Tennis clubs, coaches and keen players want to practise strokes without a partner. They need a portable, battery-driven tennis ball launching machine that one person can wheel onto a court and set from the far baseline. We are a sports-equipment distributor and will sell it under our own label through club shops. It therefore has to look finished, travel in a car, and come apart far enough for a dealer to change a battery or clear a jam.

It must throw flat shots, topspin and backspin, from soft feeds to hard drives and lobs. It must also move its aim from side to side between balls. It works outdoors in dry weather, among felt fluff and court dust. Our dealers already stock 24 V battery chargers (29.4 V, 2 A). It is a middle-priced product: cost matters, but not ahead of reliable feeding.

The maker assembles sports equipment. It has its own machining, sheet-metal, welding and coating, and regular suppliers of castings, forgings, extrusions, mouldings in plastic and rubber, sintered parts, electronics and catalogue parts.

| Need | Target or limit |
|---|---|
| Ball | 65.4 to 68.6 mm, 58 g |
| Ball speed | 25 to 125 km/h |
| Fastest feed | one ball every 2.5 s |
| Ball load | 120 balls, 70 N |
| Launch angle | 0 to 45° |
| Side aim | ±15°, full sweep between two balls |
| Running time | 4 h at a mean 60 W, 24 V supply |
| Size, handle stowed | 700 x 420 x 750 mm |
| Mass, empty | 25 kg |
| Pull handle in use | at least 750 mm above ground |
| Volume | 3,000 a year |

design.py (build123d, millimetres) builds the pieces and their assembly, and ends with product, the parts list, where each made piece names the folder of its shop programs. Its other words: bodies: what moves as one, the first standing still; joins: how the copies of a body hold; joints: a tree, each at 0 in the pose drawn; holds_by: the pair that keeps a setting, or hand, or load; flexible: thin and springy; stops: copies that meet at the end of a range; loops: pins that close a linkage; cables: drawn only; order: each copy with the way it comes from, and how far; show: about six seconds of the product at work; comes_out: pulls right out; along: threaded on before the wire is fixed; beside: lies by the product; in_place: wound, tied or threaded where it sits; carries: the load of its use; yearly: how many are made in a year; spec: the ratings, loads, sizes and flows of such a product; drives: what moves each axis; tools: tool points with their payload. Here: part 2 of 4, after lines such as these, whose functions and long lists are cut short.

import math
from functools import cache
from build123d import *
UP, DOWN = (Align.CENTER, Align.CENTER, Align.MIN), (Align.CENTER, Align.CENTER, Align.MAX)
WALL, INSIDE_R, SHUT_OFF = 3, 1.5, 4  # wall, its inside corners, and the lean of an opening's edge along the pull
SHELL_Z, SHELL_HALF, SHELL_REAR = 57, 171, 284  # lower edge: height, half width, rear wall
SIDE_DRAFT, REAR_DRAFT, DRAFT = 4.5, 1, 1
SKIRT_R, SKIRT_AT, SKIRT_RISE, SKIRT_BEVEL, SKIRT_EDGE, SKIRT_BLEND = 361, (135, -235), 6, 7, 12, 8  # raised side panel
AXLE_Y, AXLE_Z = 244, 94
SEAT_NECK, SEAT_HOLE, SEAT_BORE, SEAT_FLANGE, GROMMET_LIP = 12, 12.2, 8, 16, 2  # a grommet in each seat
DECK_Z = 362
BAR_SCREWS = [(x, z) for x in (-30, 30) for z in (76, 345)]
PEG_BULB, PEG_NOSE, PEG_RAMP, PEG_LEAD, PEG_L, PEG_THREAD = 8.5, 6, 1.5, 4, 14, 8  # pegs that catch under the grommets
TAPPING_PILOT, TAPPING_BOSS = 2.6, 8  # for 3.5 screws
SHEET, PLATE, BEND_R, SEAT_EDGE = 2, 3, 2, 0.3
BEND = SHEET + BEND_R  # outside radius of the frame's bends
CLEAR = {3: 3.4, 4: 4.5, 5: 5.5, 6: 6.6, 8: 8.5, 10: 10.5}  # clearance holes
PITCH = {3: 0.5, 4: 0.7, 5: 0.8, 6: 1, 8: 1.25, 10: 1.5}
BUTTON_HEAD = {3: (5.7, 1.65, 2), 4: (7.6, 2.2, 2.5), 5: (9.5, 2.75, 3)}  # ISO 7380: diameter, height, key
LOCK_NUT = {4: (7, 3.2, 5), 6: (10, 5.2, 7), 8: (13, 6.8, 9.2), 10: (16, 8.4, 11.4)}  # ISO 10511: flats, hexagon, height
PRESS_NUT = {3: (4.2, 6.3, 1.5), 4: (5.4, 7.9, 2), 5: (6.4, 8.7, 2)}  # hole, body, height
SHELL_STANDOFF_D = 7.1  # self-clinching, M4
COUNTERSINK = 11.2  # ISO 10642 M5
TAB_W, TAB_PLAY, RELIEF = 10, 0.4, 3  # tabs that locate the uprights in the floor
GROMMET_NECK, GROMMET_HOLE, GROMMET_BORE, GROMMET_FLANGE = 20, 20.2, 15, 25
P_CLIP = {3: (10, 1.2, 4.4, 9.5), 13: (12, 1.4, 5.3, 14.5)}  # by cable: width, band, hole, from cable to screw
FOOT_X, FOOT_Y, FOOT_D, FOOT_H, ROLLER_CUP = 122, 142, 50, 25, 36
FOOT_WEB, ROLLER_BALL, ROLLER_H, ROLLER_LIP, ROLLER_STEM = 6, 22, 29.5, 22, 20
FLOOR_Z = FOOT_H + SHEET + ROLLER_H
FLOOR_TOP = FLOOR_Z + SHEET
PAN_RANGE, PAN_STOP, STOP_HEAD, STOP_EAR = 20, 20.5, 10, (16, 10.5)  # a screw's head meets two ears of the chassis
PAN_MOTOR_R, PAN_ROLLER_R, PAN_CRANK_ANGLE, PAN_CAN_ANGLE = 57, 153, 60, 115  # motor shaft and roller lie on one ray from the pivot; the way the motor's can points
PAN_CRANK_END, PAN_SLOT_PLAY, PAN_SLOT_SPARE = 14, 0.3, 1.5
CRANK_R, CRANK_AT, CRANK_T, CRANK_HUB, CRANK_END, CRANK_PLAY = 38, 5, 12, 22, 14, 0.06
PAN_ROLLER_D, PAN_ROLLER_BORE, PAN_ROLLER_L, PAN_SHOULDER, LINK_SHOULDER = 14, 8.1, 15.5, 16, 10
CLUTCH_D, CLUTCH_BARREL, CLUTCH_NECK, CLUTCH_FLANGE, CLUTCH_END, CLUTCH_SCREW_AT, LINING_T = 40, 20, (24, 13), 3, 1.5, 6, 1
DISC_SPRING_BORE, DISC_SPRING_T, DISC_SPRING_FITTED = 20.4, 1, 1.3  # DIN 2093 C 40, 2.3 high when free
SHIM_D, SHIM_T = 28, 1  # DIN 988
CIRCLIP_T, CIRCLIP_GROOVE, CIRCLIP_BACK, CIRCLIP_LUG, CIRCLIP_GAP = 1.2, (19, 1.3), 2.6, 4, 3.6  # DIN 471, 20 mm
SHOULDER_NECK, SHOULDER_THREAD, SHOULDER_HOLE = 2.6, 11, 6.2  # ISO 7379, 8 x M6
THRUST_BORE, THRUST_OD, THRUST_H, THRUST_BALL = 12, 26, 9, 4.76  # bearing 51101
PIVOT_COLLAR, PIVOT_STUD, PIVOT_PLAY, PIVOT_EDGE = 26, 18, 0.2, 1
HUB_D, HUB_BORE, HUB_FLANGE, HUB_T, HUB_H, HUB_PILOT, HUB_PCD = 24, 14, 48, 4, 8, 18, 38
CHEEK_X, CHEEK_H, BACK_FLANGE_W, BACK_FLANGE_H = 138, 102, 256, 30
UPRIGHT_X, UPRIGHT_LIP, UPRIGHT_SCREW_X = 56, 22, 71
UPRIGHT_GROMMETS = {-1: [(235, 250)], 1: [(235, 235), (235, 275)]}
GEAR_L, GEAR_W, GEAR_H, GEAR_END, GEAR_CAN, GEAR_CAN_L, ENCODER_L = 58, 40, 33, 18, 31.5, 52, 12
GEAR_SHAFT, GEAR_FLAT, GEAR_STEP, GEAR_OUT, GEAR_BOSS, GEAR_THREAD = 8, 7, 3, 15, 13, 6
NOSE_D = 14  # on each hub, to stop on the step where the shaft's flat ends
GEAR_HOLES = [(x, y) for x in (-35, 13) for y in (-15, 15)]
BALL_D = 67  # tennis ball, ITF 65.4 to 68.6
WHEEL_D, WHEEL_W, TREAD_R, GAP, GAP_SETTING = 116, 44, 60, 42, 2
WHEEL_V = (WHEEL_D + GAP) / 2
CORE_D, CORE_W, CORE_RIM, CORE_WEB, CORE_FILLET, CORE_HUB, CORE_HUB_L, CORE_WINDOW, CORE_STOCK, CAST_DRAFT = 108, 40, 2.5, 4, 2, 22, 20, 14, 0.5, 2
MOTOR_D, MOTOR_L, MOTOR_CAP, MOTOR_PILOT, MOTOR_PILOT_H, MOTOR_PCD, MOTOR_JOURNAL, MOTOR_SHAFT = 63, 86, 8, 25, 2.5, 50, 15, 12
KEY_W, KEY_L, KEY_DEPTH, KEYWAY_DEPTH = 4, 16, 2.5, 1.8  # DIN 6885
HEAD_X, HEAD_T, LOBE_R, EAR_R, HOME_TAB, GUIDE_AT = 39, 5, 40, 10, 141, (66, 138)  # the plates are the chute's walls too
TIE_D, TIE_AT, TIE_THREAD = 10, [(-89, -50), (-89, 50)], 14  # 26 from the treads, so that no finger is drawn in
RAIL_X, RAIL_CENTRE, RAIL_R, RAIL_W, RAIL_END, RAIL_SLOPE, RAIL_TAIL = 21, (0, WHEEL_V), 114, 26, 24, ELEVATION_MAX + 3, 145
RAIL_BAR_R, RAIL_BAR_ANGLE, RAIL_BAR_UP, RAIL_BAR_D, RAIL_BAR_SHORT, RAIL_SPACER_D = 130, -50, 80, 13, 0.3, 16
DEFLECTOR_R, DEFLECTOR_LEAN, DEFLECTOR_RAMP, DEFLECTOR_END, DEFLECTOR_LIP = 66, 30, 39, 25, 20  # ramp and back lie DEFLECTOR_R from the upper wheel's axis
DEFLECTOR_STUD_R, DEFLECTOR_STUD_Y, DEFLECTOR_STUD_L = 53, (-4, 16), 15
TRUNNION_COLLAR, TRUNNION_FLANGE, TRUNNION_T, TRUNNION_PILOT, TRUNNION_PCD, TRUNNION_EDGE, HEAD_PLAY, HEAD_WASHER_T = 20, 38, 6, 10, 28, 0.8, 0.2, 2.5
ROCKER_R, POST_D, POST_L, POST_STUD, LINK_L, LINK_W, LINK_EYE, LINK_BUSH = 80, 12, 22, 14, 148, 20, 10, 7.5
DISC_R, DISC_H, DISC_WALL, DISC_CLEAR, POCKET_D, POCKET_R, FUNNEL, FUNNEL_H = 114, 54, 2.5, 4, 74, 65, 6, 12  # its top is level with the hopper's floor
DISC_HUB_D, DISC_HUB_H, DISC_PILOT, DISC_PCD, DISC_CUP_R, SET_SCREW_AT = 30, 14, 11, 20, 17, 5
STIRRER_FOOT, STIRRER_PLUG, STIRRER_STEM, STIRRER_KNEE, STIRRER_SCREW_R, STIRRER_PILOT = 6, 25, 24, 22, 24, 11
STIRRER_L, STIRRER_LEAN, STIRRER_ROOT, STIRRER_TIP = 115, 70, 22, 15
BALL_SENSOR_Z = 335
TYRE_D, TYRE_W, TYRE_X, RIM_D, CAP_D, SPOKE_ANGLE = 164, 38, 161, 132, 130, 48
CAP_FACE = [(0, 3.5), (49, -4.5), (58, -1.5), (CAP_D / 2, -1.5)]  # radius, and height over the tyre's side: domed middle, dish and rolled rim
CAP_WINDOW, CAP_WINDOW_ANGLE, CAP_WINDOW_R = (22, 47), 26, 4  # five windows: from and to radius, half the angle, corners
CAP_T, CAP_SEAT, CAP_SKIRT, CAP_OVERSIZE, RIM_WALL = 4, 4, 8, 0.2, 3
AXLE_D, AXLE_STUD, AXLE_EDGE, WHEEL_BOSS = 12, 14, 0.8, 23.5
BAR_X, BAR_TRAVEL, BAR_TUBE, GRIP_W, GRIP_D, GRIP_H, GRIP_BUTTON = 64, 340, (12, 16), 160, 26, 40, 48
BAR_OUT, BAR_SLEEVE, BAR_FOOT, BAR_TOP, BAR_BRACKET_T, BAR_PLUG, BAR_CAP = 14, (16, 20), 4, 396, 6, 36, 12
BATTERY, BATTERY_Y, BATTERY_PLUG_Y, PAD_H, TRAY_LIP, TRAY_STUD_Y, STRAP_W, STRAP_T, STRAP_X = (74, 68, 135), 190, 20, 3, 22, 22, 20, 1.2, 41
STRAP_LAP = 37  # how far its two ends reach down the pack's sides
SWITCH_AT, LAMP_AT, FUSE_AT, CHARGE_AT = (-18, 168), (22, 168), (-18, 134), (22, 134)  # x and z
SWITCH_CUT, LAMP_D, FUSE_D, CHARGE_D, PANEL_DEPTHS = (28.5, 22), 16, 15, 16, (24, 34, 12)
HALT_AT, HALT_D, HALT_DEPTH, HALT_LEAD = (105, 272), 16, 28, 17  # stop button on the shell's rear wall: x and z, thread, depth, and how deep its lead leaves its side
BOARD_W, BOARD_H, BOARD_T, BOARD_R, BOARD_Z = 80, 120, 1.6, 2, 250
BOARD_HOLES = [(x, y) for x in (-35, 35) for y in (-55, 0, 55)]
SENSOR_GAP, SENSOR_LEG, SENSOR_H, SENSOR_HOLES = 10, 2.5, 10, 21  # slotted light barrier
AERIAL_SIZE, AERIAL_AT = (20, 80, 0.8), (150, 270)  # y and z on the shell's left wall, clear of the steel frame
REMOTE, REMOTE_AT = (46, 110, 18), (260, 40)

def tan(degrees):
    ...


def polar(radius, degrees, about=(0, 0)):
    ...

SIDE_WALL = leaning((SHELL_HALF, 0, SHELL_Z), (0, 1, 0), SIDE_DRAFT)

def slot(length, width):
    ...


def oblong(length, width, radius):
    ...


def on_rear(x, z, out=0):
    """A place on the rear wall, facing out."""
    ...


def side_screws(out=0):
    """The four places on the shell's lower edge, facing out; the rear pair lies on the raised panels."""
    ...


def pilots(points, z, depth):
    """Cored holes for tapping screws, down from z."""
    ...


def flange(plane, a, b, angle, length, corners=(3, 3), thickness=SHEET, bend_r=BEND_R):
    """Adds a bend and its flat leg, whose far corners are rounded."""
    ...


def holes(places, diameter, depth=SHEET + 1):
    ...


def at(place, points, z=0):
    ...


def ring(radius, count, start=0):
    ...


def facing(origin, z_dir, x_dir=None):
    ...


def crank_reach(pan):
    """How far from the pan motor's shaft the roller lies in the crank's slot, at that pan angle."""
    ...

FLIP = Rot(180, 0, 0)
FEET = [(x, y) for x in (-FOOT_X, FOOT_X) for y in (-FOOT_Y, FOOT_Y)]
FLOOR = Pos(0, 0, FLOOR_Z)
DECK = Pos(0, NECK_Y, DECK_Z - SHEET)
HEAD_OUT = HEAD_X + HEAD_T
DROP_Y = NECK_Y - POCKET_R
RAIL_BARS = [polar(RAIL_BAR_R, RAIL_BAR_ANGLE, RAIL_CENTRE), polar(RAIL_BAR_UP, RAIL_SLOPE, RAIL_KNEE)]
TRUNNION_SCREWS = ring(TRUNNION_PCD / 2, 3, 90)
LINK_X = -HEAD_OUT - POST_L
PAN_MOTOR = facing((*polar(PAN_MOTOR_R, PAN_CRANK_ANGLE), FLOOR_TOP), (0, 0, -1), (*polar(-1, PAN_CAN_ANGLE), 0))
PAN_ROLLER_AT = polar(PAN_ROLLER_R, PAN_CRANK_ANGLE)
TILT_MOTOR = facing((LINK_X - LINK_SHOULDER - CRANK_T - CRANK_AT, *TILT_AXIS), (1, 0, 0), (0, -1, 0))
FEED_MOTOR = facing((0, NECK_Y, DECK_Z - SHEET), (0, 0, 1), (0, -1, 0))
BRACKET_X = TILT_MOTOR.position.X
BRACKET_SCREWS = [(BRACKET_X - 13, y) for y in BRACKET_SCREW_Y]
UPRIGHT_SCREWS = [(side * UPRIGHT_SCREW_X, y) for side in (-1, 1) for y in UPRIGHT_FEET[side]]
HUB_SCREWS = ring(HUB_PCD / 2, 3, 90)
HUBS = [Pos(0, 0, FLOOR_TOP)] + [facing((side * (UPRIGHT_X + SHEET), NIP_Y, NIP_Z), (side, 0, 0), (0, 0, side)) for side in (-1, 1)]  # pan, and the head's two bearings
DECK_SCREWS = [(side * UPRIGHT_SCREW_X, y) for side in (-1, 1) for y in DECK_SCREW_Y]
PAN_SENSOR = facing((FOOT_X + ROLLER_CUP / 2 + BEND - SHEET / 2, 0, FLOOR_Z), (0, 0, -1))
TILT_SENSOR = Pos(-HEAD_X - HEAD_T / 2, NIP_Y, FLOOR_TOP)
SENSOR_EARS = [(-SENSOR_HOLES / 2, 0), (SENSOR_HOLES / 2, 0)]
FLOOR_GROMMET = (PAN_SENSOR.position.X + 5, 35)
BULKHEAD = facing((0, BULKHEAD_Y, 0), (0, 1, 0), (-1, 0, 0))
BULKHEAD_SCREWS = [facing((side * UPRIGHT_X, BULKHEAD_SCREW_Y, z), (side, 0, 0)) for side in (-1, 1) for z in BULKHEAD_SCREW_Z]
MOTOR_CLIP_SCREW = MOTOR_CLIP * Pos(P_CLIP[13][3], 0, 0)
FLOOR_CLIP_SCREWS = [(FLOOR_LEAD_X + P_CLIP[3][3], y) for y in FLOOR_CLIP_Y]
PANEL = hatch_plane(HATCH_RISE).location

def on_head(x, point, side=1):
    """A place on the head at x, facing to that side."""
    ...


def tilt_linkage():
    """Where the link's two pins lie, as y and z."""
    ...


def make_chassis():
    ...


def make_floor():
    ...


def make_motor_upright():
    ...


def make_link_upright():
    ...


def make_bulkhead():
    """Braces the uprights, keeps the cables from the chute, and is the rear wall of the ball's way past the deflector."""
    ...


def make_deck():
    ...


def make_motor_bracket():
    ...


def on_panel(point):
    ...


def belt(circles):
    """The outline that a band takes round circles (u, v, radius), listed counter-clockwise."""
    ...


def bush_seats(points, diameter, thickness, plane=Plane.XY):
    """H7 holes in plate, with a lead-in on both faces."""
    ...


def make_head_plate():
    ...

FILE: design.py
def make_chute_rail():
    """Its tail catches the ball below the deck and runs downhill at every elevation, until the upper wheel presses the ball by 3.6 and rolls it round the bend into the gap."""
    turn, end = RAIL_SLOPE - 90, RAIL_END - 90
    knee, heel = polar(RAIL_R, turn, RAIL_CENTRE), polar(RAIL_R + RAIL_W, turn, RAIL_CENTRE)
    start, chin, tip = polar(RAIL_R, end, RAIL_CENTRE), polar(RAIL_R + RAIL_W, end + 10, RAIL_CENTRE), polar(RAIL_TAIL, RAIL_SLOPE, knee)
    with BuildPart() as rail:
        with BuildSketch() as outline:
            with BuildLine():
                RadiusArc(start, knee, -RAIL_R)
                Polyline(knee, tip, polar(8, turn, tip), polar(RAIL_BAR_UP + 8, RAIL_SLOPE, heel), heel)
                RadiusArc(heel, chin, RAIL_R + RAIL_W)
                Polyline(chin, polar(RAIL_R + 6, end, RAIL_CENTRE), start)
            make_face()
            fillet([v for v in outline.vertices() if min(math.dist((v.X, v.Y), p) for p in (knee, heel)) > 1], 2)
        extrude(amount=PLATE)
        holes(RAIL_BARS, TIE_D + 0.2, PLATE)
    return rail.part


def make_deflector():
    """At high elevation the upper wheel swings under the drop hole. The ramp takes the falling ball, and the back leads it down to the rails, 10 clear of the tread."""
    x, knee = HEAD_X - BEND, (BEND_R - DEFLECTOR_R) * tan(DEFLECTOR_LEAN / 2)
    with BuildPart() as deflector:
        with BuildSketch():
            with Locations((0, knee)):
                Rectangle(2 * x, DEFLECTOR_END - knee, align=(Align.CENTER, Align.MIN))
        extrude(amount=SHEET)
        flange(Plane.XY, (x, knee), (-x, knee), -DEFLECTOR_LEAN, DEFLECTOR_RAMP)
        for s in (-1, 1):
            flange(Plane.XY, *[(s * x, y) for y in (knee + RELIEF, DEFLECTOR_END)[::-s]], -90, DEFLECTOR_LIP)
        holes([facing((s * HEAD_X, y, DEFLECTOR_STUD_R - DEFLECTOR_R), (s, 0, 0)) for s in (-1, 1) for y in DEFLECTOR_STUD_Y], 4)
    return deflector.part


def make_link():
    with BuildPart() as link:
        with BuildSketch():
            with Locations((LINK_L / 2, 0)):
                SlotCenterToCenter(LINK_L, LINK_W)
        extrude(amount=PLATE)
        bush_seats([(0, 0), (LINK_L, 0)], LINK_EYE, PLATE)
    return link.part


def make_pan_crank():
    """It is gripped between the clutch's lining and its spring, and its slot takes the chassis' roller. Its length keeps the side force on the motor's shaft low."""
    near, far = crank_reach(0) - PAN_SLOT_SPARE, crank_reach(PAN_STOP) + PAN_SLOT_SPARE
    with BuildPart() as crank:
        with BuildSketch():
            add(belt([(0, 0, CLUTCH_D / 2 + 1), (far, 0, PAN_CRANK_END)]))
            with Locations(((near + far) / 2, 0)):
                SlotCenterToCenter(far - near, PAN_ROLLER_D + PAN_SLOT_PLAY, mode=Mode.SUBTRACT)
        extrude(amount=PLATE)
        holes([(0, 0)], CLUTCH_BARREL + 0.2, PLATE)
    return crank.part


# ---- Turned pieces: steps are (diameter, length) along z, with a chamfer at each free end
def stepped(steps, z=0, edge=0.5):
    points = [(0, z)]
    for diameter, length in steps:
        points += [(diameter / 2, z), (diameter / 2, z + length)]
        z += length
    with BuildPart() as shaft:
        with BuildSketch(Plane.XZ):
            Polygon(*points, (0, z), align=None)
        revolve(axis=Axis.Z)
        if edge:
            rims = shaft.edges().filter_by(GeomType.CIRCLE).sort_by(Axis.Z)
            chamfer([rims[0], rims[-1]], edge)
    return shaft.part


def tapped(place, thread, depth):
    """Subtracts a blind thread at its major diameter, and the drill's hole beyond it."""
    core = thread - PITCH[thread]
    with Locations(place):
        Cylinder(thread / 2, depth, align=DOWN, mode=Mode.SUBTRACT)
        Cylinder(core / 2, depth + 3, align=DOWN, mode=Mode.SUBTRACT)
        with Locations((0, 0, -depth - 3)):
            Cone(0, core / 2, core / 2 / tan(59), align=DOWN, mode=Mode.SUBTRACT)


def key_socket(place, flats, depth):
    """Subtracts a hexagon socket, by which a stud is held while its nut goes on, and the drill's hole beyond it."""
    with BuildSketch() as hexagon:
        RegularPolygon(flats / 2, 6, major_radius=False)
    extrude(place * hexagon.sketch, depth, dir=-Plane(place).z_dir, mode=Mode.SUBTRACT)
    holes([place], flats - 0.1, depth + 1.5)


PIVOT_STEPS = [(10, PIVOT_STUD), (PIVOT_COLLAR, ROLLER_H - THRUST_H), (THRUST_BORE - 0.02, THRUST_H + SHEET + HUB_H + 1 + PIVOT_PLAY), (8, AXLE_STUD)]
PIVOT_KEY, POST_KEY = (5, 5), (3, 3.5)  # hexagon sockets: flats and depth
COLLAR_X, JOURNAL_X = UPRIGHT_X - HEAD_WASHER_T - HEAD_PLAY, UPRIGHT_X + SHEET + HUB_H + 1 + HEAD_PLAY  # where a trunnion's journal starts and ends
TRUNNION_STEPS = [(TRUNNION_PILOT - 0.05, HEAD_T - 1), (TRUNNION_FLANGE, TRUNNION_T), (TRUNNION_COLLAR, COLLAR_X - HEAD_OUT - TRUNNION_T), (THRUST_BORE - 0.02, JOURNAL_X - COLLAR_X), (8, AXLE_STUD)]
RAIL_BAR_HALF = HEAD_X - RAIL_BAR_SHORT
RAIL_BAR_STEPS = [(TIE_D, RAIL_BAR_HALF - RAIL_X), (RAIL_BAR_D, 2 * RAIL_X), (TIE_D, RAIL_BAR_HALF - RAIL_X)]
CLUTCH_FACE = CLUTCH_NECK[1] + CLUTCH_FLANGE
CLUTCH_STACK = LINING_T + PLATE + DISC_SPRING_FITTED + SHIM_T + CIRCLIP_T
CLUTCH_STEPS = [CLUTCH_NECK, (CLUTCH_D, CLUTCH_FLANGE), (CLUTCH_BARREL - 0.04, CLUTCH_STACK - CIRCLIP_GROOVE[1]), CIRCLIP_GROOVE, (CLUTCH_BARREL - 0.04, CLUTCH_END)]
POST_STEPS = [(6, POST_STUD), (POST_D, POST_L)]
AXLE_HALF = CHEEK_X + 2.5 + WHEEL_BOSS + 0.4
AXLE_STEPS = [(8, AXLE_STUD), (AXLE_D, 2 * AXLE_HALF), (8, AXLE_STUD)]
HUB_STEPS = [(HUB_PILOT, SHEET - 0.2), (HUB_FLANGE, HUB_T), (HUB_D, HUB_H - HUB_T)]
DISC_NOSE, CRANK_NOSE = SHEET + DISC_CLEAR - 1 - GEAR_STEP, CRANK_AT - GEAR_STEP
DISC_HUB_STEPS = [(NOSE_D, DISC_NOSE), (DISC_HUB_D, DISC_HUB_H), (DISC_PILOT, DISC_WALL)]
DISC_SCREWS = ring(DISC_PCD / 2, 4, 45)
PEG_SHANK = WALL + 2 * GROMMET_LIP
PEG_PROFILE = [(SEAT_BORE - 1, 0), (SEAT_BORE, -0.5), (SEAT_BORE, -PEG_SHANK), (PEG_BULB, -PEG_SHANK - PEG_RAMP), (PEG_BULB, PEG_LEAD - PEG_L), (PEG_NOSE, 0.5 - PEG_L), (PEG_NOSE - 1, -PEG_L)]


def make_pivot_pin():
    with BuildPart() as pin:
        add(stepped(PIVOT_STEPS, -PIVOT_STUD, PIVOT_EDGE))  # M10 below, M8 above
        key_socket(Pos(0, 0, -PIVOT_STUD) * FLIP, *PIVOT_KEY)
    return pin.part


def make_pivot_hub():
    with BuildPart() as hub:
        add(stepped(HUB_STEPS, -HUB_STEPS[0][1]))
        Hole(HUB_BORE / 2)  # H7 for the bush
        chamfer(hub.edges().filter_by(GeomType.CIRCLE).group_by(Axis.Z)[-1].sort_by(SortBy.RADIUS)[0], 0.4)
        holes(HUB_SCREWS, CLEAR[4], HUB_H)
    return hub.part


def make_trunnion():
    """It is fast to the head. Its collar and its M8 nut hold the upright between them, so that both uprights share a side load."""
    with BuildPart() as pin:
        add(stepped(TRUNNION_STEPS, -TRUNNION_STEPS[0][1], TRUNNION_EDGE))
        holes(TRUNNION_SCREWS, 5, TRUNNION_T)  # M5
    return pin.part


def make_hopper_peg():
    with BuildPart() as peg:
        with BuildSketch(Plane.XZ):
            Polygon((0, 0), *[(diameter / 2, z) for diameter, z in PEG_PROFILE], (0, -PEG_L), align=None)
        revolve(axis=Axis.Z)
        tapped(Location(), 4, PEG_THREAD)
    return peg.part


def make_link_post():
    with BuildPart() as post:
        add(stepped(POST_STEPS, -POST_STUD))  # M6
        tapped(Pos(0, 0, POST_L), 6, TIE_THREAD)
        key_socket(Pos(0, 0, -POST_STUD) * FLIP, *POST_KEY)
    return post.part


def make_axle():
    with BuildPart() as axle:
        add(stepped(AXLE_STEPS, -AXLE_HALF - AXLE_STUD, AXLE_EDGE))  # M8 at both ends
    return axle.part


def cross_bar(steps, half):
    with BuildPart() as bar:
        add(stepped(steps, -half))
        for end in (Pos(0, 0, half), FLIP * Pos(0, 0, half)):
            tapped(end, 5, TIE_THREAD)
    return bar.part


def make_tie_bar():
    return cross_bar([(TIE_D, 2 * HEAD_X)], HEAD_X)


def make_rail_bar():
    """Its ends pilot the rails and spacers, and stop short of the head plates, so that the screws clamp the stack."""
    return cross_bar(RAIL_BAR_STEPS, RAIL_BAR_HALF)


def make_pan_roller():
    with BuildPart() as roller:
        add(stepped([(PAN_ROLLER_D, PAN_ROLLER_L)]))
        Hole(PAN_ROLLER_BORE / 2)
    return roller.part


def make_disc_hub():
    with BuildPart() as hub:
        add(stepped(DISC_HUB_STEPS, -DISC_NOSE, 0.4))
        extrude(d_bore(CRANK_PLAY), DISC_HUB_H + DISC_WALL, both=True, mode=Mode.SUBTRACT)
        holes(DISC_SCREWS, 4, DISC_HUB_H + 1)  # M4
        with Locations(facing((0, 0, SET_SCREW_AT), (1, 0, 0))):
            Cylinder(4 / 2, DISC_HUB_D, align=UP, mode=Mode.SUBTRACT)  # M4 set screw, on the shaft's flat
    return hub.part


def make_clutch_hub():
    """The pan crank slips on it at about 5.5 N m, before the worm wheel is harmed, when the machine is turned by hand."""
    with BuildPart() as hub:
        add(stepped(CLUTCH_STEPS, edge=0.4))
        extrude(d_bore(CRANK_PLAY), CLUTCH_FACE + CLUTCH_STACK + CLUTCH_END, dir=(0, 0, 1), mode=Mode.SUBTRACT)
        with Locations(facing((0, 0, CLUTCH_SCREW_AT), (1, 0, 0))):
            Cylinder(4 / 2, CLUTCH_D, align=UP, mode=Mode.SUBTRACT)  # M4 set screw, on the shaft's flat
    return hub.part


# ---- Sintered, cast and moulded pieces
def d_bore(play):
    with BuildSketch() as bore:
        Circle((GEAR_SHAFT + play) / 2)
        split(bisect_by=Plane.YZ.offset(GEAR_FLAT - GEAR_SHAFT / 2 + play / 2), keep=Keep.BOTTOM)
    return bore.sketch


def crank_outline():
    return belt([(0, 0, CRANK_HUB / 2), (-CRANK_R, 0, CRANK_END / 2)])


def make_crank():
    with BuildPart() as crank:
        extrude(crank_outline(), CRANK_T, dir=(0, 0, 1))
        Cylinder(NOSE_D / 2, CRANK_NOSE, align=DOWN)
        extrude(d_bore(CRANK_PLAY), CRANK_T, both=True, mode=Mode.SUBTRACT)
        holes([(-CRANK_R, 0)], 6, CRANK_T)  # M6
        with Locations(facing((0, 0, CRANK_T / 2), (1, 0, 0))):
            Cylinder(4 / 2, CRANK_HUB, align=UP, mode=Mode.SUBTRACT)  # M4 set screw
    return crank.part


def core_windows():
    """Four windows in the web, through which a key reaches the motor's screws."""
    return [Solid.make_cone(CORE_WINDOW / 2, CORE_WINDOW / 2 + CORE_WEB * tan(5), CORE_WEB, Plane((*p, -CORE_WEB / 2))) for p in ring(MOTOR_PCD / 2, 4, 45)]


def wheel_casting():
    """The launch wheel's core as cast: parted in its middle plane, with a cored bore, and stock on both sides of the rim and on the hub's end toward the motor."""
    half, web, slope = CORE_W / 2, CORE_WEB / 2, tan(CAST_DRAFT)
    z0, z1 = -CORE_HUB_L / 2, CORE_HUB_L / 2 + CORE_STOCK
    rim, inner, hub, bore = CORE_D / 2 + CORE_STOCK, CORE_D / 2 - CORE_RIM - CORE_STOCK, CORE_HUB / 2 + (z1 - web) * slope, MOTOR_SHAFT / 2 - 0.8
    rim_side = [(hub, web), (inner - (half - web) * slope, web), (inner, half), (rim, half)]
    with BuildPart() as core:
        with BuildSketch(Plane.XZ) as section:
            Polygon((bore, 0), (bore - z0 * slope, z0), (hub + (z0 + web) * slope, z0), *[(r, -z) for r, z in rim_side], (rim + half * slope / 2, 0), *rim_side[::-1],
                    (CORE_HUB / 2, z1), (bore + z1 * slope, z1), align=None)
            fillet([v for v in section.vertices() if abs(abs(v.Y) - web) < 0.01], CORE_FILLET)
        revolve(axis=Axis.Z)
        add(core_windows(), mode=Mode.SUBTRACT)
    return core.part

def make_wheel_core():
    """The rim is turned inside and out, true to the bore, and left bare for the rubber's bond."""
    with BuildPart() as core:
        add(wheel_casting())
        Cylinder(CORE_D / 2, WHEEL_W, mode=Mode.INTERSECT)
        with Locations(*[side * Pos(0, 0, CORE_WEB / 2 + CORE_FILLET) for side in (Location(), FLIP)]):
            add(washer(CORE_D / 2, CORE_D - 2 * CORE_RIM, CORE_W), mode=Mode.SUBTRACT)
        with Locations((0, 0, CORE_HUB_L / 2)):
            Cylinder(CORE_HUB, CORE_W, align=UP, mode=Mode.SUBTRACT)
            CounterSinkHole(MOTOR_SHAFT / 2, MOTOR_SHAFT / 2 + 0.5, CORE_W, 90)  # H7
        Box(MOTOR_SHAFT / 2 + KEYWAY_DEPTH, KEY_W, 4 * WHEEL_W, align=(Align.MIN, Align.CENTER, Align.CENTER), mode=Mode.SUBTRACT)
    return core.part


def tread_body():
    """The wheel's outside, with its hollow tread."""
    half, inner = WHEEL_W / 2, CORE_D / 2 - CORE_RIM
    edge = WHEEL_D / 2 + TREAD_R - math.sqrt(TREAD_R ** 2 - half ** 2)
    with BuildPart() as tread:
        with BuildSketch(Plane.XZ) as section:
            with BuildLine():
                ThreePointArc((edge, -half), (WHEEL_D / 2, 0), (edge, half))
                Polyline((edge, half), (inner, half), (inner, -half), (edge, -half))
            make_face()
            fillet(section.vertices().group_by(Axis.X)[-1], 1.5)
        revolve(axis=Axis.Z)
    return tread.part


def make_wheel_tread():
    """It is cured onto the blasted and primed rim, and its lips cover the rim's edges. The wheel is then balanced to G6.3 by drilling its web; neither is drawn"""
    with BuildPart() as tread:
        add(tread_body())
        Cylinder(CORE_D / 2, CORE_W, mode=Mode.SUBTRACT)
    return tread.part


DISC_CUP_Z = DISC_HUB_H - 1
STIRRER_SCREWS = ring(STIRRER_SCREW_R, 2, 90)


def disc_form(inset):
    """The feed disc's outside, or with inset = DISC_WALL the room under it."""
    slope, top = tan(DRAFT), DISC_H - inset
    bore, knee = POCKET_D / 2 + inset, DISC_H - FUNNEL_H - 0.25 * inset
    mouth, cup, cup_z = bore + knee * slope, DISC_CUP_R - DISC_WALL + inset, DISC_CUP_Z + DISC_WALL - inset
    lip = mouth + (top - knee) * FUNNEL / FUNNEL_H
    with BuildPart() as pocket:
        with BuildSketch(Plane.XZ) as section:
            Polygon((0, 0), (bore, 0), (mouth, knee), (lip, top), polar(FUNNEL / 2, DRAFT, (lip, top)), (0, top + FUNNEL), align=None)
            fillet(section.vertices().sort_by(Axis.X)[-2], DISC_WALL + INSIDE_R - inset)
        revolve(axis=Axis.Z)
    with BuildPart() as form:
        with BuildSketch(Plane.XZ) as section:
            Polygon((0, 0), (DISC_R - inset, 0), (DISC_R - inset - top * slope, top), (cup + (top - cup_z) * slope, top), (cup, cup_z), (0, cup_z), align=None)
            fillet(section.vertices().group_by(Axis.Y)[-1].sort_by(Axis.X)[0 if inset else 1:], DISC_WALL + INSIDE_R - inset)
            fillet(section.vertices().sort_by_distance((cup, cup_z, 0))[0], DISC_WALL / 4)
        revolve(axis=Axis.Z)
        if inset:
            with Locations(*at(Pos(0, 0, DISC_H), STIRRER_SCREWS)):
                Cone(TAPPING_BOSS / 2 - 0.3, TAPPING_BOSS / 2, STIRRER_PILOT + 2, align=DOWN, mode=Mode.SUBTRACT)  # bosses for the stirrer
            fillet(form.edges(Select.NEW), DISC_WALL / 4)
        for place in PolarLocations(POCKET_R, 4, 45):
            add(place * pocket.part, mode=Mode.SUBTRACT)
    return form.part


def disc_holes():
    floor = [((0, 0), DISC_PILOT + 0.2)] + [(p, CLEAR[4]) for p in DISC_SCREWS]
    return [Solid.make_cone(d / 2, d / 2 + 0.05, DISC_WALL, Plane((*p, DISC_CUP_Z))) for p, d in floor] + pilots(STIRRER_SCREWS, DISC_H, STIRRER_PILOT)


def make_feed_disc():
    with BuildPart() as disc:
        add(disc_form(0))
        add([disc_form(DISC_WALL), *disc_holes()], mode=Mode.SUBTRACT)
    return disc.part


def stirrer_hollows():
    """The hollow of the plug, and the holes for the two screws."""
    hollow = Solid.make_cone(DISC_CUP_R / 2, DISC_CUP_R / 2 - STIRRER_PLUG * tan(5), STIRRER_PLUG, Plane.XY.offset(-STIRRER_PLUG))
    return [hollow] + [Solid.make_cone(2, 1.9, STIRRER_FOOT, Plane((*p, 0))) for p in STIRRER_SCREWS]


def stirrer_body():
    mouth = DISC_CUP_R - DISC_WALL + (DISC_H - DISC_CUP_Z - DISC_WALL) * tan(DRAFT)
    stem, root, tip = STIRRER_STEM / 2, STIRRER_ROOT / 2, STIRRER_TIP / 2
    with BuildPart() as arm:
        with BuildSketch(Plane.XZ):
            with BuildLine():
                Polyline((0, STIRRER_L + tip), (0, 0), (root, 0), (tip, STIRRER_L))
                RadiusArc((tip, STIRRER_L), (0, STIRRER_L + tip), -tip)
            make_face()
        revolve(axis=Axis.Z)
    with BuildPart() as body:
        with BuildSketch(Plane.YZ) as section:
            with BuildLine():
                Polyline((0, STIRRER_KNEE + stem), (0, -STIRRER_PLUG), (mouth - STIRRER_PLUG * tan(DRAFT), -STIRRER_PLUG), (mouth, 0), (mouth + 2, STIRRER_FOOT), (stem, 2 * STIRRER_FOOT), (stem, STIRRER_KNEE))
                RadiusArc((stem, STIRRER_KNEE), (0, STIRRER_KNEE + stem), -stem)
            make_face()
            chamfer(section.vertices().group_by(Axis.Y)[0].sort_by(Axis.X)[-1], 1)
        revolve(axis=Axis.Z)
        extrude(belt([(*p, radius) for ear in STIRRER_SCREWS for p, radius in ((ear, 7), ((0, 0), DISC_CUP_R + 2))]), STIRRER_FOOT, dir=(0, 0, 1))
        with Locations(Pos(0, 0, STIRRER_KNEE) * Rot(0, -STIRRER_LEAN, 0)):
            add(arm.part)
    return body.part


def make_stirrer():
    """A rubber finger, 80 Shore A, that plugs the disc's cup and sweeps the layer where the balls would arch; it bends round those that can't give way."""
    with BuildPart() as stirrer:
        add(stirrer_body())
        add(stirrer_hollows(), mode=Mode.SUBTRACT)
    return stirrer.part


def make_control_board():
    with BuildPart() as board:
        with BuildSketch():
            RectangleRounded(BOARD_W, BOARD_H, BOARD_R)
        extrude(amount=BOARD_T)
        holes(BOARD_HOLES, 3.2)
    return board.part


# ---- Standard parts
@cache
def button_screw(thread, length):
    head, height, key = BUTTON_HEAD[thread]
    with BuildPart() as screw:
        with BuildSketch(Plane.XZ):
            with BuildLine():
                Polyline((0.21 * head, height), (0, height), (0, -length), (0.38 * thread, -length), (thread / 2, 0.12 * thread - length), (thread / 2, 0), (head / 2, 0), (head / 2, 0.15 * height))
                RadiusArc((head / 2, 0.15 * height), (0.21 * head, height), -0.5 * head)
            make_face()
        revolve(axis=Axis.Z)
        with BuildSketch(Plane.XY.offset(height)):
            RegularPolygon(key / 2, 6, major_radius=False)
        extrude(amount=-0.6 * height, mode=Mode.SUBTRACT)
    return screw.part


@cache
def pan_screw(thread, length, head, height, point):
    with BuildPart() as screw:
        Cylinder(head / 2, height, align=UP)
        fillet(screw.edges().sort_by(Axis.Z)[-1], 0.55 * height)
        Cylinder(thread / 2, length - point, align=DOWN)
        with Locations((0, 0, point - length)):
            Cone(thread / 2 - point / 2, thread / 2, point, align=DOWN)
        for angle in (0, 90):
            with Locations(Location((0, 0, height), (0, 0, angle))):
                Box(0.5 * head, 0.12 * head, 0.55 * height, align=DOWN, mode=Mode.SUBTRACT)  # cross recess
    return screw.part


@cache
def countersunk_screw(length):
    with BuildPart() as screw:
        add(stepped([(5, length)], -length))
        Cone(5 / 2, COUNTERSINK / 2, (COUNTERSINK - 5) / 2, align=DOWN)
        with BuildSketch():
            RegularPolygon(1.5, 6, major_radius=False)
        extrude(amount=-1.9, mode=Mode.SUBTRACT)
    return screw.part


@cache
def set_screw(length):
    with BuildPart() as screw:
        add(stepped([(4, length)], -length, 0.4))
        with BuildSketch():
            RegularPolygon(1, 6, major_radius=False)
        extrude(amount=-2.3, mode=Mode.SUBTRACT)
    return screw.part


@cache
def shoulder_screw(length):
    with BuildPart() as screw:
        add(stepped([(6, SHOULDER_THREAD - SHOULDER_NECK), (4.6, SHOULDER_NECK), (7.97, length), (13, 5.5)], -SHOULDER_THREAD))
        with BuildSketch(Plane.XY.offset(length + 5.5)):
            RegularPolygon(2, 6, major_radius=False)
        extrude(amount=-3.3, mode=Mode.SUBTRACT)
    return screw.part


def make_stop_screw():
    with BuildPart() as screw:
        add(stepped([(6, 12), (STOP_HEAD, 6)], -12))
        with BuildSketch(Plane.XY.offset(6)):
            RegularPolygon(2.5, 6, major_radius=False)
        extrude(amount=-3.3, mode=Mode.SUBTRACT)
    return screw.part


@cache
def hex_nut(thread, flats, height):
    with BuildPart() as nut:
        with BuildSketch():
            RegularPolygon(flats / 2, 6, major_radius=False)
            Circle(thread / 2, mode=Mode.SUBTRACT)
        extrude(amount=height)
    return nut.part


@cache
def lock_nut(thread):
    flats, hexagon, height = LOCK_NUT[thread]
    with BuildPart() as nut:
        add(hex_nut(thread, flats, hexagon))
        add(stepped([(1.16 * flats, hexagon)], edge=0.075 * flats), mode=Mode.INTERSECT)
        with Locations((0, 0, hexagon)):
            Cone(0.47 * flats, 0.4 * flats, height - hexagon, align=UP)
        Hole(thread / 2)
    return nut.part


@cache
def sleeve(bore, steps, z=0):
    with BuildPart() as part:
        add(stepped(steps, z, 0))
        Hole(bore / 2)
    return part.part


def washer(bore, outside, thickness):
    return sleeve(bore, ((outside, thickness),))


def press_nut(thread):
    hole, body, height = PRESS_NUT[thread]
    return sleeve(thread, ((hole, 0.9), (body, height)), -0.9)


@cache
def bush(bore, length, flange_d):
    with BuildPart() as part:
        add(sleeve(bore, ((bore + 2, length - 1), (flange_d, 1)), 1 - length))
        chamfer(part.edges().filter_by(GeomType.CIRCLE).group_by(Axis.Z)[0].sort_by(SortBy.RADIUS)[-1], 0.4)
    return part.part


@cache
def grommet(groove, bore, outside, panel):
    lip = (outside, GROMMET_LIP)
    with BuildPart() as part:
        add(sleeve(bore, (lip, (groove, panel), lip), -panel - GROMMET_LIP))
        fillet(part.edges().filter_by(GeomType.CIRCLE).filter_by(lambda e: e.radius > groove / 2 + 1), 0.4 * GROMMET_LIP)
        fillet(part.edges().filter_by(GeomType.CIRCLE).filter_by(lambda e: e.radius < bore / 2 + 0.1), 0.2 * GROMMET_LIP)
    return part.part


@cache
def p_clip(cable):
    """Drawn shut, with the cable along y and the screw at +x."""
    width, band, hole, reach = P_CLIP[cable]
    with BuildPart() as clip:
        with BuildSketch(Plane.XZ):
            Rectangle(reach + width / 2, 2 * band, align=(Align.MIN, Align.MIN))
            with Locations((0, cable / 2 + band)):
                Circle(cable / 2 + band)
                Circle(cable / 2, mode=Mode.SUBTRACT)
        extrude(amount=width / 2, both=True)
        fillet(clip.edges().filter_by(Axis.Z).group_by(Axis.X)[-1], 0.4 * width)
        holes([(reach, 0)], hole, 2 * band)
    return clip.part


def make_disc_spring():
    """Drawn as fitted, pressed down by 1."""
    inner, outer = DISC_SPRING_BORE / 2, CLUTCH_D / 2
    with BuildPart() as spring:
        with BuildSketch(Plane.XZ):
            Polygon((outer, 0), (outer, DISC_SPRING_T), (inner, DISC_SPRING_FITTED), (inner, DISC_SPRING_FITTED - DISC_SPRING_T), align=None)
        revolve(axis=Axis.Z)
    return spring.part


def make_circlip():
    inner = CIRCLIP_GROOVE[0] / 2
    with BuildPart() as clip:
        with BuildSketch():
            with Locations((0, 0.2 * CIRCLIP_BACK)):
                Circle(inner + 0.8 * CIRCLIP_BACK)
            Rectangle(CIRCLIP_GAP + 2 * CIRCLIP_LUG, inner + CIRCLIP_LUG, align=(Align.CENTER, Align.MAX))
            Circle(inner + CIRCLIP_LUG, mode=Mode.INTERSECT)
            Circle(inner, mode=Mode.SUBTRACT)
            Rectangle(CIRCLIP_GAP, CLUTCH_BARREL, align=(Align.CENTER, Align.MAX), mode=Mode.SUBTRACT)
        extrude(amount=CIRCLIP_T)
        holes([polar(inner + CIRCLIP_LUG / 2, angle) for angle in (-109, -71)], 2)  # for the pliers
    return clip.part


def make_thrust_washer():
    with BuildPart() as part:
        add(washer(THRUST_BORE + 1, THRUST_OD, (THRUST_H - 0.55 * THRUST_BALL) / 2))
        with Locations((0, 0, THRUST_H / 2 + 0.02 * THRUST_BALL - 0.02)):
            Torus((THRUST_BORE + THRUST_OD) / 4, 0.52 * THRUST_BALL, mode=Mode.SUBTRACT)
    return part.part


def make_thrust_race():
    """The shaft washer with the balls in their cage."""
    track = (THRUST_BORE + THRUST_OD) / 4
    with BuildPart() as race:
        with Locations((0, 0, THRUST_H / 2)):
            Cylinder(track + 0.58 * THRUST_BALL, 0.35 * THRUST_BALL)
            Hole(track - 0.58 * THRUST_BALL)
            with PolarLocations(track, 11):
                Sphere(THRUST_BALL / 2)
        add(washer(THRUST_BORE, THRUST_OD, (THRUST_H - 0.55 * THRUST_BALL) / 2))
    return race.part


# ---- Bought units
def make_foot():
    with BuildPart() as foot:
        Cone(FOOT_D / 2 - 1, FOOT_D / 2, FOOT_H, align=UP)
        fillet(foot.edges().sort_by(Axis.Z)[0], 2)
        Cylinder(12, FOOT_H - FOOT_WEB, align=UP, mode=Mode.SUBTRACT)
        Hole(CLEAR[8] / 2)
    return foot.part


def make_roller_cup():
    middle = ROLLER_BALL / 2 - ROLLER_H
    mouth = math.sqrt(ROLLER_BALL ** 2 / 4 - (middle + ROLLER_LIP) ** 2)  # the ball's radius at the lip
    with BuildPart() as cup:
        with Locations((0, 0, middle / 2)):
            Cylinder(ROLLER_CUP / 2, -middle)
        fillet(cup.edges().group_by(Axis.Z)[-1], ROLLER_CUP * 0.12)
        with Locations((0, 0, (middle - ROLLER_LIP) / 2)):
            Cone(mouth + 1, ROLLER_CUP / 2, ROLLER_LIP + middle)  # cover that keeps the ball in
        with Locations((0, 0, middle)):
            Sphere(ROLLER_BALL / 2 + 0.1, mode=Mode.SUBTRACT)
        Cylinder(8 / 2, ROLLER_STEM, align=UP)
        chamfer(cup.edges().group_by(Axis.Z)[-1], 0.8)
    return cup.part


def make_roller_ball():
    with BuildPart() as part:
        with Locations((0, 0, ROLLER_BALL / 2 - ROLLER_H)):
            Sphere(ROLLER_BALL / 2)
    return part.part


@cache
def tennis_ball():
    with BuildPart() as part:
        Sphere(BALL_D / 2)
    return part.part


def make_gear_motor():
    back = GEAR_END - GEAR_L
    with BuildPart() as motor:
        with BuildSketch():
            with Locations((back + GEAR_L / 2, 0)):
                RectangleRounded(GEAR_L, GEAR_W, 3)
        extrude(amount=-GEAR_H)
        Cylinder(GEAR_BOSS / 2, 1, align=UP)
        with Locations(facing((back, 0, -GEAR_H / 2), (-1, 0, 0))):
            add(stepped([(GEAR_CAN, GEAR_CAN_L), (GEAR_CAN - 3, ENCODER_L)], edge=0))
        Hole(GEAR_SHAFT / 2 + 0.05)
        for point in GEAR_HOLES:
            tapped(Pos(point), 4, GEAR_THREAD)
    return motor.part


def make_gear_motor_shaft():
    with BuildPart() as shaft:
        add(stepped([(GEAR_SHAFT, GEAR_H + GEAR_OUT)], -GEAR_H, 0.4))
        with Locations((GEAR_FLAT, 0, GEAR_OUT)):
            Box(GEAR_SHAFT, GEAR_SHAFT, GEAR_OUT - GEAR_STEP, align=DOWN, mode=Mode.SUBTRACT)
    return shaft.part


def make_launch_motor():
    with BuildPart() as motor:
        add(stepped([(40, MOTOR_CAP), (MOTOR_D, 12), (MOTOR_D - 1, MOTOR_L - 24), (MOTOR_D, 12), (MOTOR_PILOT, MOTOR_PILOT_H)], -MOTOR_L - MOTOR_CAP))
        with Locations((0, 0, MOTOR_PILOT_H)):
            Cylinder(MOTOR_JOURNAL / 2 + 0.05, MOTOR_L, align=DOWN, mode=Mode.SUBTRACT)
        holes(ring(MOTOR_PCD / 2, 4, 45), 5, 9)
    return motor.part


SHAFT_SHOULDER, SHAFT_END = HEAD_OUT - CORE_HUB_L / 2, HEAD_OUT + CORE_HUB_L / 2 - 0.5


def make_launch_motor_shaft():
    """It keeps the bearings' diameter right up to the wheel's hub: a shot gives 39 MPa at the shoulder and 104 at the front bearing."""
    with BuildPart() as shaft:
        add(stepped([(MOTOR_JOURNAL, MOTOR_L - MOTOR_PILOT_H + SHAFT_SHOULDER), (MOTOR_SHAFT, SHAFT_END - SHAFT_SHOULDER), (8, AXLE_STUD)], MOTOR_PILOT_H - MOTOR_L))
        with BuildSketch(Plane((MOTOR_SHAFT / 2 - KEY_DEPTH, 0, HEAD_OUT), x_dir=(0, 0, 1), z_dir=(1, 0, 0))):
            SlotOverall(KEY_L, KEY_W)
        extrude(amount=KEY_W, mode=Mode.SUBTRACT)
    return shaft.part


def make_key():
    with BuildPart() as key:
        extrude(slot(KEY_L, KEY_W), KEY_W)
    return key.part


def make_home_sensor():
    with BuildPart() as sensor:
        extrude(slot(SENSOR_HOLES + 6, 6), 3)
        with GridLocations(SENSOR_GAP + SENSOR_LEG, 0, 2, 1):
            Box(SENSOR_LEG, 6, SENSOR_H, align=UP)
        holes(SENSOR_EARS, 3.2, 4)
    return sensor.part


def make_battery():
    with BuildPart() as pack:
        Box(*BATTERY, align=UP)
        fillet(pack.edges(), 5)
        with Locations((0, BATTERY_PLUG_Y, BATTERY[2])):
            Box(16, 8, 8, align=UP)  # XT60 socket
            with Locations((CHARGE_AT[0], 0, 0)):
                Box(10, 5, 8, align=UP)  # XT30 socket for the charger
    return pack.part


def make_battery_strap():
    """It runs 440 round the pack and under the floor; the other 160 lie double over the top."""
    top, under, side = SHEET + PAD_H + BATTERY[2] - 5, 1 - SHEET, STRAP_X - 1
    corners = [(side, under, 1), (side, 40, 1), (BATTERY[0] / 2 - 5, top, 5)]
    inside, single, double = (Plane.XZ.offset(-STRAP_W / 2) * belt([(x, z, r + layers * STRAP_T) for x, z, r in corners + [(-x, z, r) for x, z, r in corners[::-1]]]) for layers in range(3))
    with BuildPart() as strap:
        extrude(double, STRAP_W, dir=(0, -1, 0))
        split(bisect_by=Plane.XY.offset(top - STRAP_LAP))
        extrude(single, STRAP_W, dir=(0, -1, 0))
        extrude(inside, STRAP_W, dir=(0, -1, 0), mode=Mode.SUBTRACT)
    return strap.part


def make_aerial():
    with BuildPart() as aerial:
        extrude(oblong(*AERIAL_SIZE[:2], 2), AERIAL_SIZE[2])
    return aerial.part


def make_remote():
    """Its keys set speed, spin, feed rate, elevation and pan, and start and pause the machine."""
    width, length, height = REMOTE
    with BuildPart() as remote:
        extrude(oblong(width, length, 10), height)
        fillet(remote.faces().filter_by(Axis.Z).edges(), 3)
        with Locations((0, length / 4, height)):
            Box(width - 14, length / 4, 1, mode=Mode.SUBTRACT)  # display
        with Locations((0, -length / 6, height)):
            with GridLocations(12, 14, 3, 4):
                Cylinder(4, 1.5, align=UP)
    return remote.part


def make_main_switch():
    with BuildPart() as switch:
        extrude(oblong(SWITCH_CUT[0] + 2.5, SWITCH_CUT[1] + 3, 1.5), 2.2)
        Box(SWITCH_CUT[0] - 0.3, SWITCH_CUT[1] - 0.3, 17, align=DOWN)
        with BuildSketch(Plane.XZ):
            end = SWITCH_CUT[0] / 2 - 0.2
            Polygon((end, -0.8), (end, -11), (end + 0.75, -3.4), align=None)  # snap wedges
            mirror(about=Plane.YZ)
        extrude(amount=5, both=True)
        with Locations(Location((0, 0, 2), (0, 8, 0))):
            Box(22, 17, 7)  # rocker
        with Locations(*[(x, y, -17) for x in (0, 10) for y in (-5.5, 5.5)]):
            Box(0.8, 6.3, 9, align=DOWN)
    return switch.part


def panel_unit(thread, head, depth, front):
    """A round unit that a nut holds in the panel, with two tags behind."""
    with BuildPart() as unit:
        add(stepped([(thread, depth), (head, 2.5), (thread - 1, front)], -depth))
        with Locations((-4, 0, -depth), (4, 0, -depth)):
            Box(0.8, 4, 6, align=DOWN)
    return unit.part


def make_charge_socket():
    with BuildPart() as socket:
        add(panel_unit(CHARGE_D, 19, PANEL_DEPTHS[2], 5))
        with Locations((0, 0, 7.5)):
            Hole(6, 7)
        with Locations(*[(x, y, 0.5) for x, y in ring(3.6, 3, 90)]):
            Cylinder(1, 6, align=UP)
    return socket.part


def make_wheel_hub():
    """The wheel's boss, web and rim, which the hub cap hides but for its windows."""
    edge, back, rim = TYRE_W / 2 - CAP_SEAT, CHEEK_X + 2.5 - TYRE_X, RIM_D / 2
    with BuildPart() as hub:
        Cylinder(rim, 2 * edge)
        Hole(rim - RIM_WALL)
        chamfer(hub.edges().filter_by(GeomType.CIRCLE).group_by(SortBy.RADIUS)[0], 0.8)
        Cylinder(rim - 1, RIM_WALL, align=DOWN)
        with Locations((0, 0, back)):
            Cylinder(16, WHEEL_BOSS, align=UP)
        Hole(AXLE_D / 2 + 0.1)
    return hub.part


def make_tyre():
    with BuildPart() as tyre:
        Cylinder(TYRE_D / 2, TYRE_W)
        fillet(tyre.edges().filter_by(GeomType.CIRCLE), 8)
        Hole(RIM_D / 2)
        with Locations((0, 0, -5), (0, 0, 5)):
            Torus(TYRE_D / 2, 1.2, mode=Mode.SUBTRACT)
        with PolarLocations(TYRE_D / 2, 30):
            with Locations(*[Pos(0, 0, 11.5 * side) * Rot(35 * side, 0, 0) for side in (-1, 1)]):
                Box(5, 2.5, 14, mode=Mode.SUBTRACT)  # chevron grooves
    return tyre.part


def make_hub_cap():
    """One smooth, dished face with five windows, which covers the axle's nut; its skirt is pressed into the wheel's rim."""
    skirt, foot, (near, far) = (RIM_D + CAP_OVERSIZE) / 2 - RIM_WALL, -CAP_SEAT - CAP_SKIRT, CAP_WINDOW
    with BuildSketch() as window:
        with BuildLine():
            bow = CenterArc((0, 0), far, -CAP_WINDOW_ANGLE, 2 * CAP_WINDOW_ANGLE)
            Polyline(bow @ 1, (near, 0), bow @ 0)
        make_face()
        fillet(window.vertices(), CAP_WINDOW_R)
    with BuildPart() as cap:
        with BuildSketch(Plane.XZ.rotated((0, 0, 180))):
            with BuildLine():
                dome = TangentArc(*CAP_FACE[:2], tangent=(1, 0))
                dish = TangentArc(*CAP_FACE[1:3], tangent=dome % 1)
                lip = TangentArc(*CAP_FACE[2:], tangent=dish % 1)
                back = TangentArc(*[(r, h - CAP_T) for r, h in CAP_FACE[:2]], tangent=(1, 0))
                Polyline(lip @ 1, (CAP_D / 2, -CAP_SEAT), (skirt, -CAP_SEAT), (skirt, foot), (skirt - 2, foot), (skirt - 2, (back @ 1).Y), back @ 1)
                Line(back @ 0, dome @ 0)
            make_face()
        revolve(axis=Axis.Z)
        with BuildSketch():
            with PolarLocations(0, 5):
                add(window.sketch)
        extrude(amount=TYRE_W / 2, both=True, mode=Mode.SUBTRACT)
        fillet(cap.faces().sort_by(SortBy.AREA)[-1].edges() & cap.edges(Select.NEW), 1.2)
    return cap.part


def bar_tubes(size, y0, y1):
    """The draw bar's two oval tubes; its y runs up the rear wall and its z points out."""
    return [Solid.extrude((Plane((x, y0, BAR_OUT), x_dir=(1, 0, 0), z_dir=(0, 1, 0)) * oblong(*size, size[0] / 2 - 2)).face(), (0, y1 - y0, 0)) for x in (-BAR_X, BAR_X)]


def make_draw_bar_sleeves():
    with BuildPart() as sleeves:
        add(bar_tubes(BAR_SLEEVE, BAR_FOOT, BAR_TOP))
        for _, z in BAR_SCREWS[:2]:
            y = z - SHELL_Z
            add(bar_tubes([s + 6 for s in BAR_SLEEVE], y - 12, y + 14))
            with Locations((0, y + 1, 0)):
                Box(2 * BAR_X + 12, 26, BAR_BRACKET_T, align=UP)
        add(bar_tubes([s - 2 for s in BAR_SLEEVE], BAR_FOOT + 4, BAR_TOP - BAR_CAP), mode=Mode.SUBTRACT)
        add(bar_tubes([s + 0.3 for s in BAR_TUBE], BAR_TOP - BAR_CAP, BAR_TOP), mode=Mode.SUBTRACT)
        holes([(x, z - SHELL_Z, 0) for x, z in BAR_SCREWS], CLEAR[5], BAR_BRACKET_T)
    return sleeves.part


def make_draw_bar_handle():
    base, half = BAR_TOP + 2, GRIP_W / 2
    with BuildPart() as handle:
        with BuildSketch(Plane.XY.offset(BAR_OUT - GRIP_D / 2)) as grip:
            with BuildLine():
                ThreePointArc((half, base + GRIP_H - 10), (0, base + GRIP_H), (-half, base + GRIP_H - 10))
                for s in (-1, 1):
                    Polyline((s * half, base + GRIP_H - 10), (s * (BAR_X + 10), base), (s * (BAR_X - 10), base), (s * (BAR_X - 11), base + GRIP_H - 22))
                ThreePointArc((BAR_X - 11, base + GRIP_H - 22), (0, base + GRIP_H - 19), (11 - BAR_X, base + GRIP_H - 22))
            make_face()
            fillet([v for v in grip.vertices() if v.Y > base + 1], 6)
        extrude(amount=GRIP_D)
        fillet(handle.faces().filter_by(Axis.Z).edges().filter_by(lambda e: e.center().Y > base + 0.1), 4)
        with Locations(facing((0, base + GRIP_H - 3, BAR_OUT), (0, 1, 0))):
            add(extrude(slot(GRIP_BUTTON, 12), 6, mode=Mode.PRIVATE))  # release button
        add(bar_tubes(BAR_TUBE, BAR_FOOT + 4, base))
        add(bar_tubes([s - 1.96 for s in BAR_SLEEVE], BAR_FOOT + 4, BAR_FOOT + 4 + BAR_PLUG))  # friction plugs, which hold the locking pins
    return handle.part


# ---- Places of the copies
POST_PIN, CRANK_PIN, CRANK_ANGLE = tilt_linkage()
PAN_SHAFT = facing(PAN_MOTOR.position, (0, 0, -1), (1, 0, 0))
TILT_SHAFT = facing(TILT_MOTOR.position, (1, 0, 0), (0, *polar(-1, CRANK_ANGLE)))
GEAR_MOTORS, GEAR_SHAFTS = [PAN_MOTOR, TILT_MOTOR, FEED_MOTOR], [PAN_SHAFT, TILT_SHAFT, FEED_MOTOR]
CRANK, CLUTCH = TILT_SHAFT * Pos(0, 0, CRANK_AT), PAN_SHAFT * Pos(0, 0, GEAR_STEP)
PAN_CRANK = CLUTCH * Pos(0, 0, CLUTCH_FACE + LINING_T) * Rot(0, 0, -PAN_CRANK_ANGLE)
PAN_PIN = Pos(*PAN_ROLLER_AT, FOOT_H + SHEET)
LINK_PINS = [facing((LINK_X - LINK_SHOULDER, *CRANK_PIN), (1, 0, 0)), facing((LINK_X, *POST_PIN), (-1, 0, 0))]
LINK_FACE = LINK_X - 1 - (LINK_SHOULDER - LINK_BUSH) / 2  # the link floats on its shoulders
DISC_HUB = FEED_MOTOR * Pos(0, 0, GEAR_STEP + DISC_NOSE)
DISC = FEED_MOTOR * Pos(0, 0, SHEET + DISC_CLEAR)
MOTORS = [on_head(HEAD_OUT, (0, v), -1) for v in (-WHEEL_V, WHEEL_V)]
WHEELS = [p * Pos(0, 0, HEAD_OUT) * FLIP for p in MOTORS]
ROLLERS = [p * FLIP for p in at(Pos(0, 0, FOOT_H + SHEET), FEET)]
TRANSPORT = [facing((s * TYRE_X, AXLE_Y, AXLE_Z), (s, 0, 0)) * Rot(0, 0, s * -SPOKE_ANGLE + 180) for s in (-1, 1)]
TRUNNIONS = [on_head(s * HEAD_OUT, (0, 0), s) for s in (-1, 1)]
NEXT_BALL = polar(RAIL_R - math.sqrt((BALL_D / 2) ** 2 - RAIL_X ** 2), RAIL_END - 86, RAIL_CENTRE)  # at the rails' end, where the upper wheel has rolled it against the lower one
BALL_SENSOR = facing((UPRIGHT_X, DROP_Y, BALL_SENSOR_Z), (-1, 0, 0))
PANEL_FACE = PANEL * Pos(0, 0, SHEET)
PANEL_UNITS = at(PANEL_FACE, map(on_panel, (LAMP_AT, FUSE_AT, CHARGE_AT)))
AERIAL = Rot(0, 0, 180) * SIDE_WALL.location * Pos(-AERIAL_AT[0], AERIAL_AT[1] - SHELL_Z, -WALL) * FLIP
HALT = on_rear(*HALT_AT)
HUB_TOP = FLOOR_TOP + HUB_H
SIDES = (-1, 1)
PIVOT_END, AXLE_ENDS = Pos(0, 0, HUB_TOP + 1 + PIVOT_PLAY), [facing((s * AXLE_HALF, AXLE_Y, AXLE_Z), (s, 0, 0)) for s in SIDES]
TRUNNION_ENDS = [on_head(s * JOURNAL_X, (0, 0), s) for s in SIDES]

if __name__ == "__main__":
    gear_motor, gear_shaft, pivot_hub, head_plate, rail = make_gear_motor(), make_gear_motor_shaft(), make_pivot_hub(), make_head_plate(), make_chute_rail()
    foot, cup, trunnion, tie_bar, rail_bar, sensor = make_foot(), make_roller_cup(), make_trunnion(), make_tie_bar(), make_rail_bar(), make_home_sensor()
    motor, motor_shaft, key, core, tread = make_launch_motor(), make_launch_motor_shaft(), make_key(), make_wheel_core(), make_wheel_tread()
    wheel_hub, tyre, hub_cap, peg = make_wheel_hub(), make_tyre(), make_hub_cap(), make_hopper_peg()
    roller_ball, cable_grommet = make_roller_ball(), grommet(GROMMET_NECK, GROMMET_BORE, GROMMET_FLANGE, SHEET)
    assembly = Compound(children=[
        Pos(0, 0, FOOT_H) * make_chassis(),  # Chassis-1
        *[Pos(x, y, 0) * foot for x, y in FEET],  # Foot
        *[p * cup for p in ROLLERS],  # Roller cup
        *[p * roller_ball for p in ROLLERS],  # Roller ball
        *[Pos(x, y, FOOT_H - FOOT_WEB) * FLIP * washer(8.4, 16, 1.6) for x, y in FEET],  # Washer M8
        *[Pos(x, y, FOOT_H - FOOT_WEB - 1.6) * FLIP * lock_nut(8) for x, y in FEET],  # Lock nut M8
        Pos(0, 0, FOOT_H + SHEET) * make_pivot_pin(),  # Pivot pin-1
        Pos(0, 0, FOOT_H) * FLIP * washer(10.5, 30, 2.5),  # Pivot washer-1
        Pos(0, 0, FOOT_H - 2.5) * FLIP * lock_nut(10),  # Lock nut M10-1
        Pos(0, 0, FLOOR_Z - THRUST_H) * make_thrust_race(),  # Thrust race-1
        FLOOR * FLIP * make_thrust_washer(),  # Thrust washer-1
        FLOOR * make_floor(),  # Floor-1
        *[p * pivot_hub for p in HUBS],  # Pivot hub
        *[p * Pos(0, 0, HUB_H) * bush(THRUST_BORE, 9, 20) for p in HUBS],  # Pivot bush
        *[p * button_screw(4, 10) for hub in HUBS for p in at(hub, HUB_SCREWS, HUB_T)],  # Screw M4x10

        *[p * press_nut(3) for p in at(PAN_SENSOR * FLIP, SENSOR_EARS, SHEET) + at(TILT_SENSOR * FLIP, SENSOR_EARS, SHEET)],  # Press nut M3
        *[p * FLIP * press_nut(4) for hub in HUBS for p in at(hub, HUB_SCREWS, -SHEET)],  # Press nut M4
        *[p * FLIP * press_nut(4) for p in side_screws(-WALL - SHEET)[::2]],  # Press nut M4
        *[p * washer(4, SHELL_STANDOFF_D, SHEET + SKIRT_RISE) for p in side_screws(-WALL - SKIRT_RISE - SHEET)[1::2]],  # Shell standoff
        *[Pos(x, y, FLOOR_Z) * FLIP * press_nut(4) for x, y in FLOOR_CLIP_SCREWS],  # Press nut M4
        *[on_rear(x, z, -WALL - SHEET) * FLIP * press_nut(5) for x, z in BAR_SCREWS[::2] + BAR_SCREWS[1::2]],  # Press nut M5
        *[Pos(x, y, FLOOR_TOP + SHEET) * press_nut(5) for x, y in UPRIGHT_SCREWS + BRACKET_SCREWS],  # Press nut M5
        *[Pos(x, y, DECK_Z - 2 * SHEET) * FLIP * press_nut(5) for x, y in DECK_SCREWS],  # Press nut M5
        *[p * Pos(0, 0, -SHEET) * FLIP * press_nut(5) for p in BULKHEAD_SCREWS + [MOTOR_CLIP_SCREW]],  # Press nut M5
        *[Pos(x, y, FLOOR_Z) * FLIP * button_screw(5, 8) for x, y in UPRIGHT_SCREWS + BRACKET_SCREWS],  # Screw M5x8
        *[Pos(x, y, DECK_Z) * button_screw(5, 8) for x, y in DECK_SCREWS],  # Screw M5x8
        *[p * Pos(0, 0, SHEET) * button_screw(5, 8) for p in BULKHEAD_SCREWS],  # Screw M5x8
        Pos(-UPRIGHT_X, 0, 0) * make_link_upright(),  # Link upright-1
        Pos(UPRIGHT_X, 0, 0) * make_motor_upright(),  # Motor upright-1
        BULKHEAD * make_bulkhead(),  # Bulkhead-1
        DECK * make_deck(),  # Deck-1
        Pos(BRACKET_X, 0, 0) * make_motor_bracket(),  # Motor bracket-1
        *[facing((s * (UPRIGHT_X + SHEET), *p), (s, 0, 0)) * cable_grommet for s in SIDES for p in UPRIGHT_GROMMETS[s]],  # Grommet
        Pos(*FLOOR_GROMMET, FLOOR_TOP) * cable_grommet,  # Grommet-4
        *[p * gear_motor for p in GEAR_MOTORS],  # Gear motor
        *[p * gear_shaft for p in GEAR_SHAFTS],  # Gear motor shaft
        *[p * button_screw(4, 8) for m in GEAR_MOTORS for p in at(m, GEAR_HOLES, SHEET)],  # Screw M4x8
        CRANK * make_crank(),  # Crank-1
        CLUTCH * make_clutch_hub(),  # Clutch hub-1
        CLUTCH * Pos(0, 0, CLUTCH_FACE) * washer(DISC_SPRING_BORE, CLUTCH_D, LINING_T),  # Clutch lining-1
        PAN_CRANK * make_pan_crank(),  # Pan crank-1
        PAN_CRANK * Pos(0, 0, PLATE) * make_disc_spring(),  # Disc spring-1
        PAN_CRANK * Pos(0, 0, PLATE + DISC_SPRING_FITTED) * washer(CLUTCH_BARREL, SHIM_D, SHIM_T),  # Shim ring-1
        PAN_CRANK * Pos(0, 0, PLATE + DISC_SPRING_FITTED + SHIM_T) * make_circlip(),  # Circlip-1
        *[p * facing((GEAR_FLAT - GEAR_SHAFT / 2 + 8, 0, z), (1, 0, 0)) * set_screw(8) for p, z in ((CLUTCH, CLUTCH_SCREW_AT), (CRANK, CRANK_T / 2), (DISC_HUB, SET_SCREW_AT))],  # Set screw
        PAN_PIN * shoulder_screw(PAN_SHOULDER),  # Roller screw-1
        PAN_PIN * Pos(0, 0, 0.25) * make_pan_roller(),  # Pan roller-1
        facing((LINK_FACE - PLATE, *CRANK_PIN), (1, 0, 0), (0, POST_PIN[0] - CRANK_PIN[0], POST_PIN[1] - CRANK_PIN[1])) * make_link(),  # Link-1
        *[facing((LINK_FACE, *p), (1, 0, 0)) * bush(8, LINK_BUSH, 15) for p in (CRANK_PIN, POST_PIN)],  # Link bush
        *[p * shoulder_screw(LINK_SHOULDER) for p in LINK_PINS],  # Link screw
        *[p * sensor for p in (PAN_SENSOR, TILT_SENSOR)],  # Home sensor
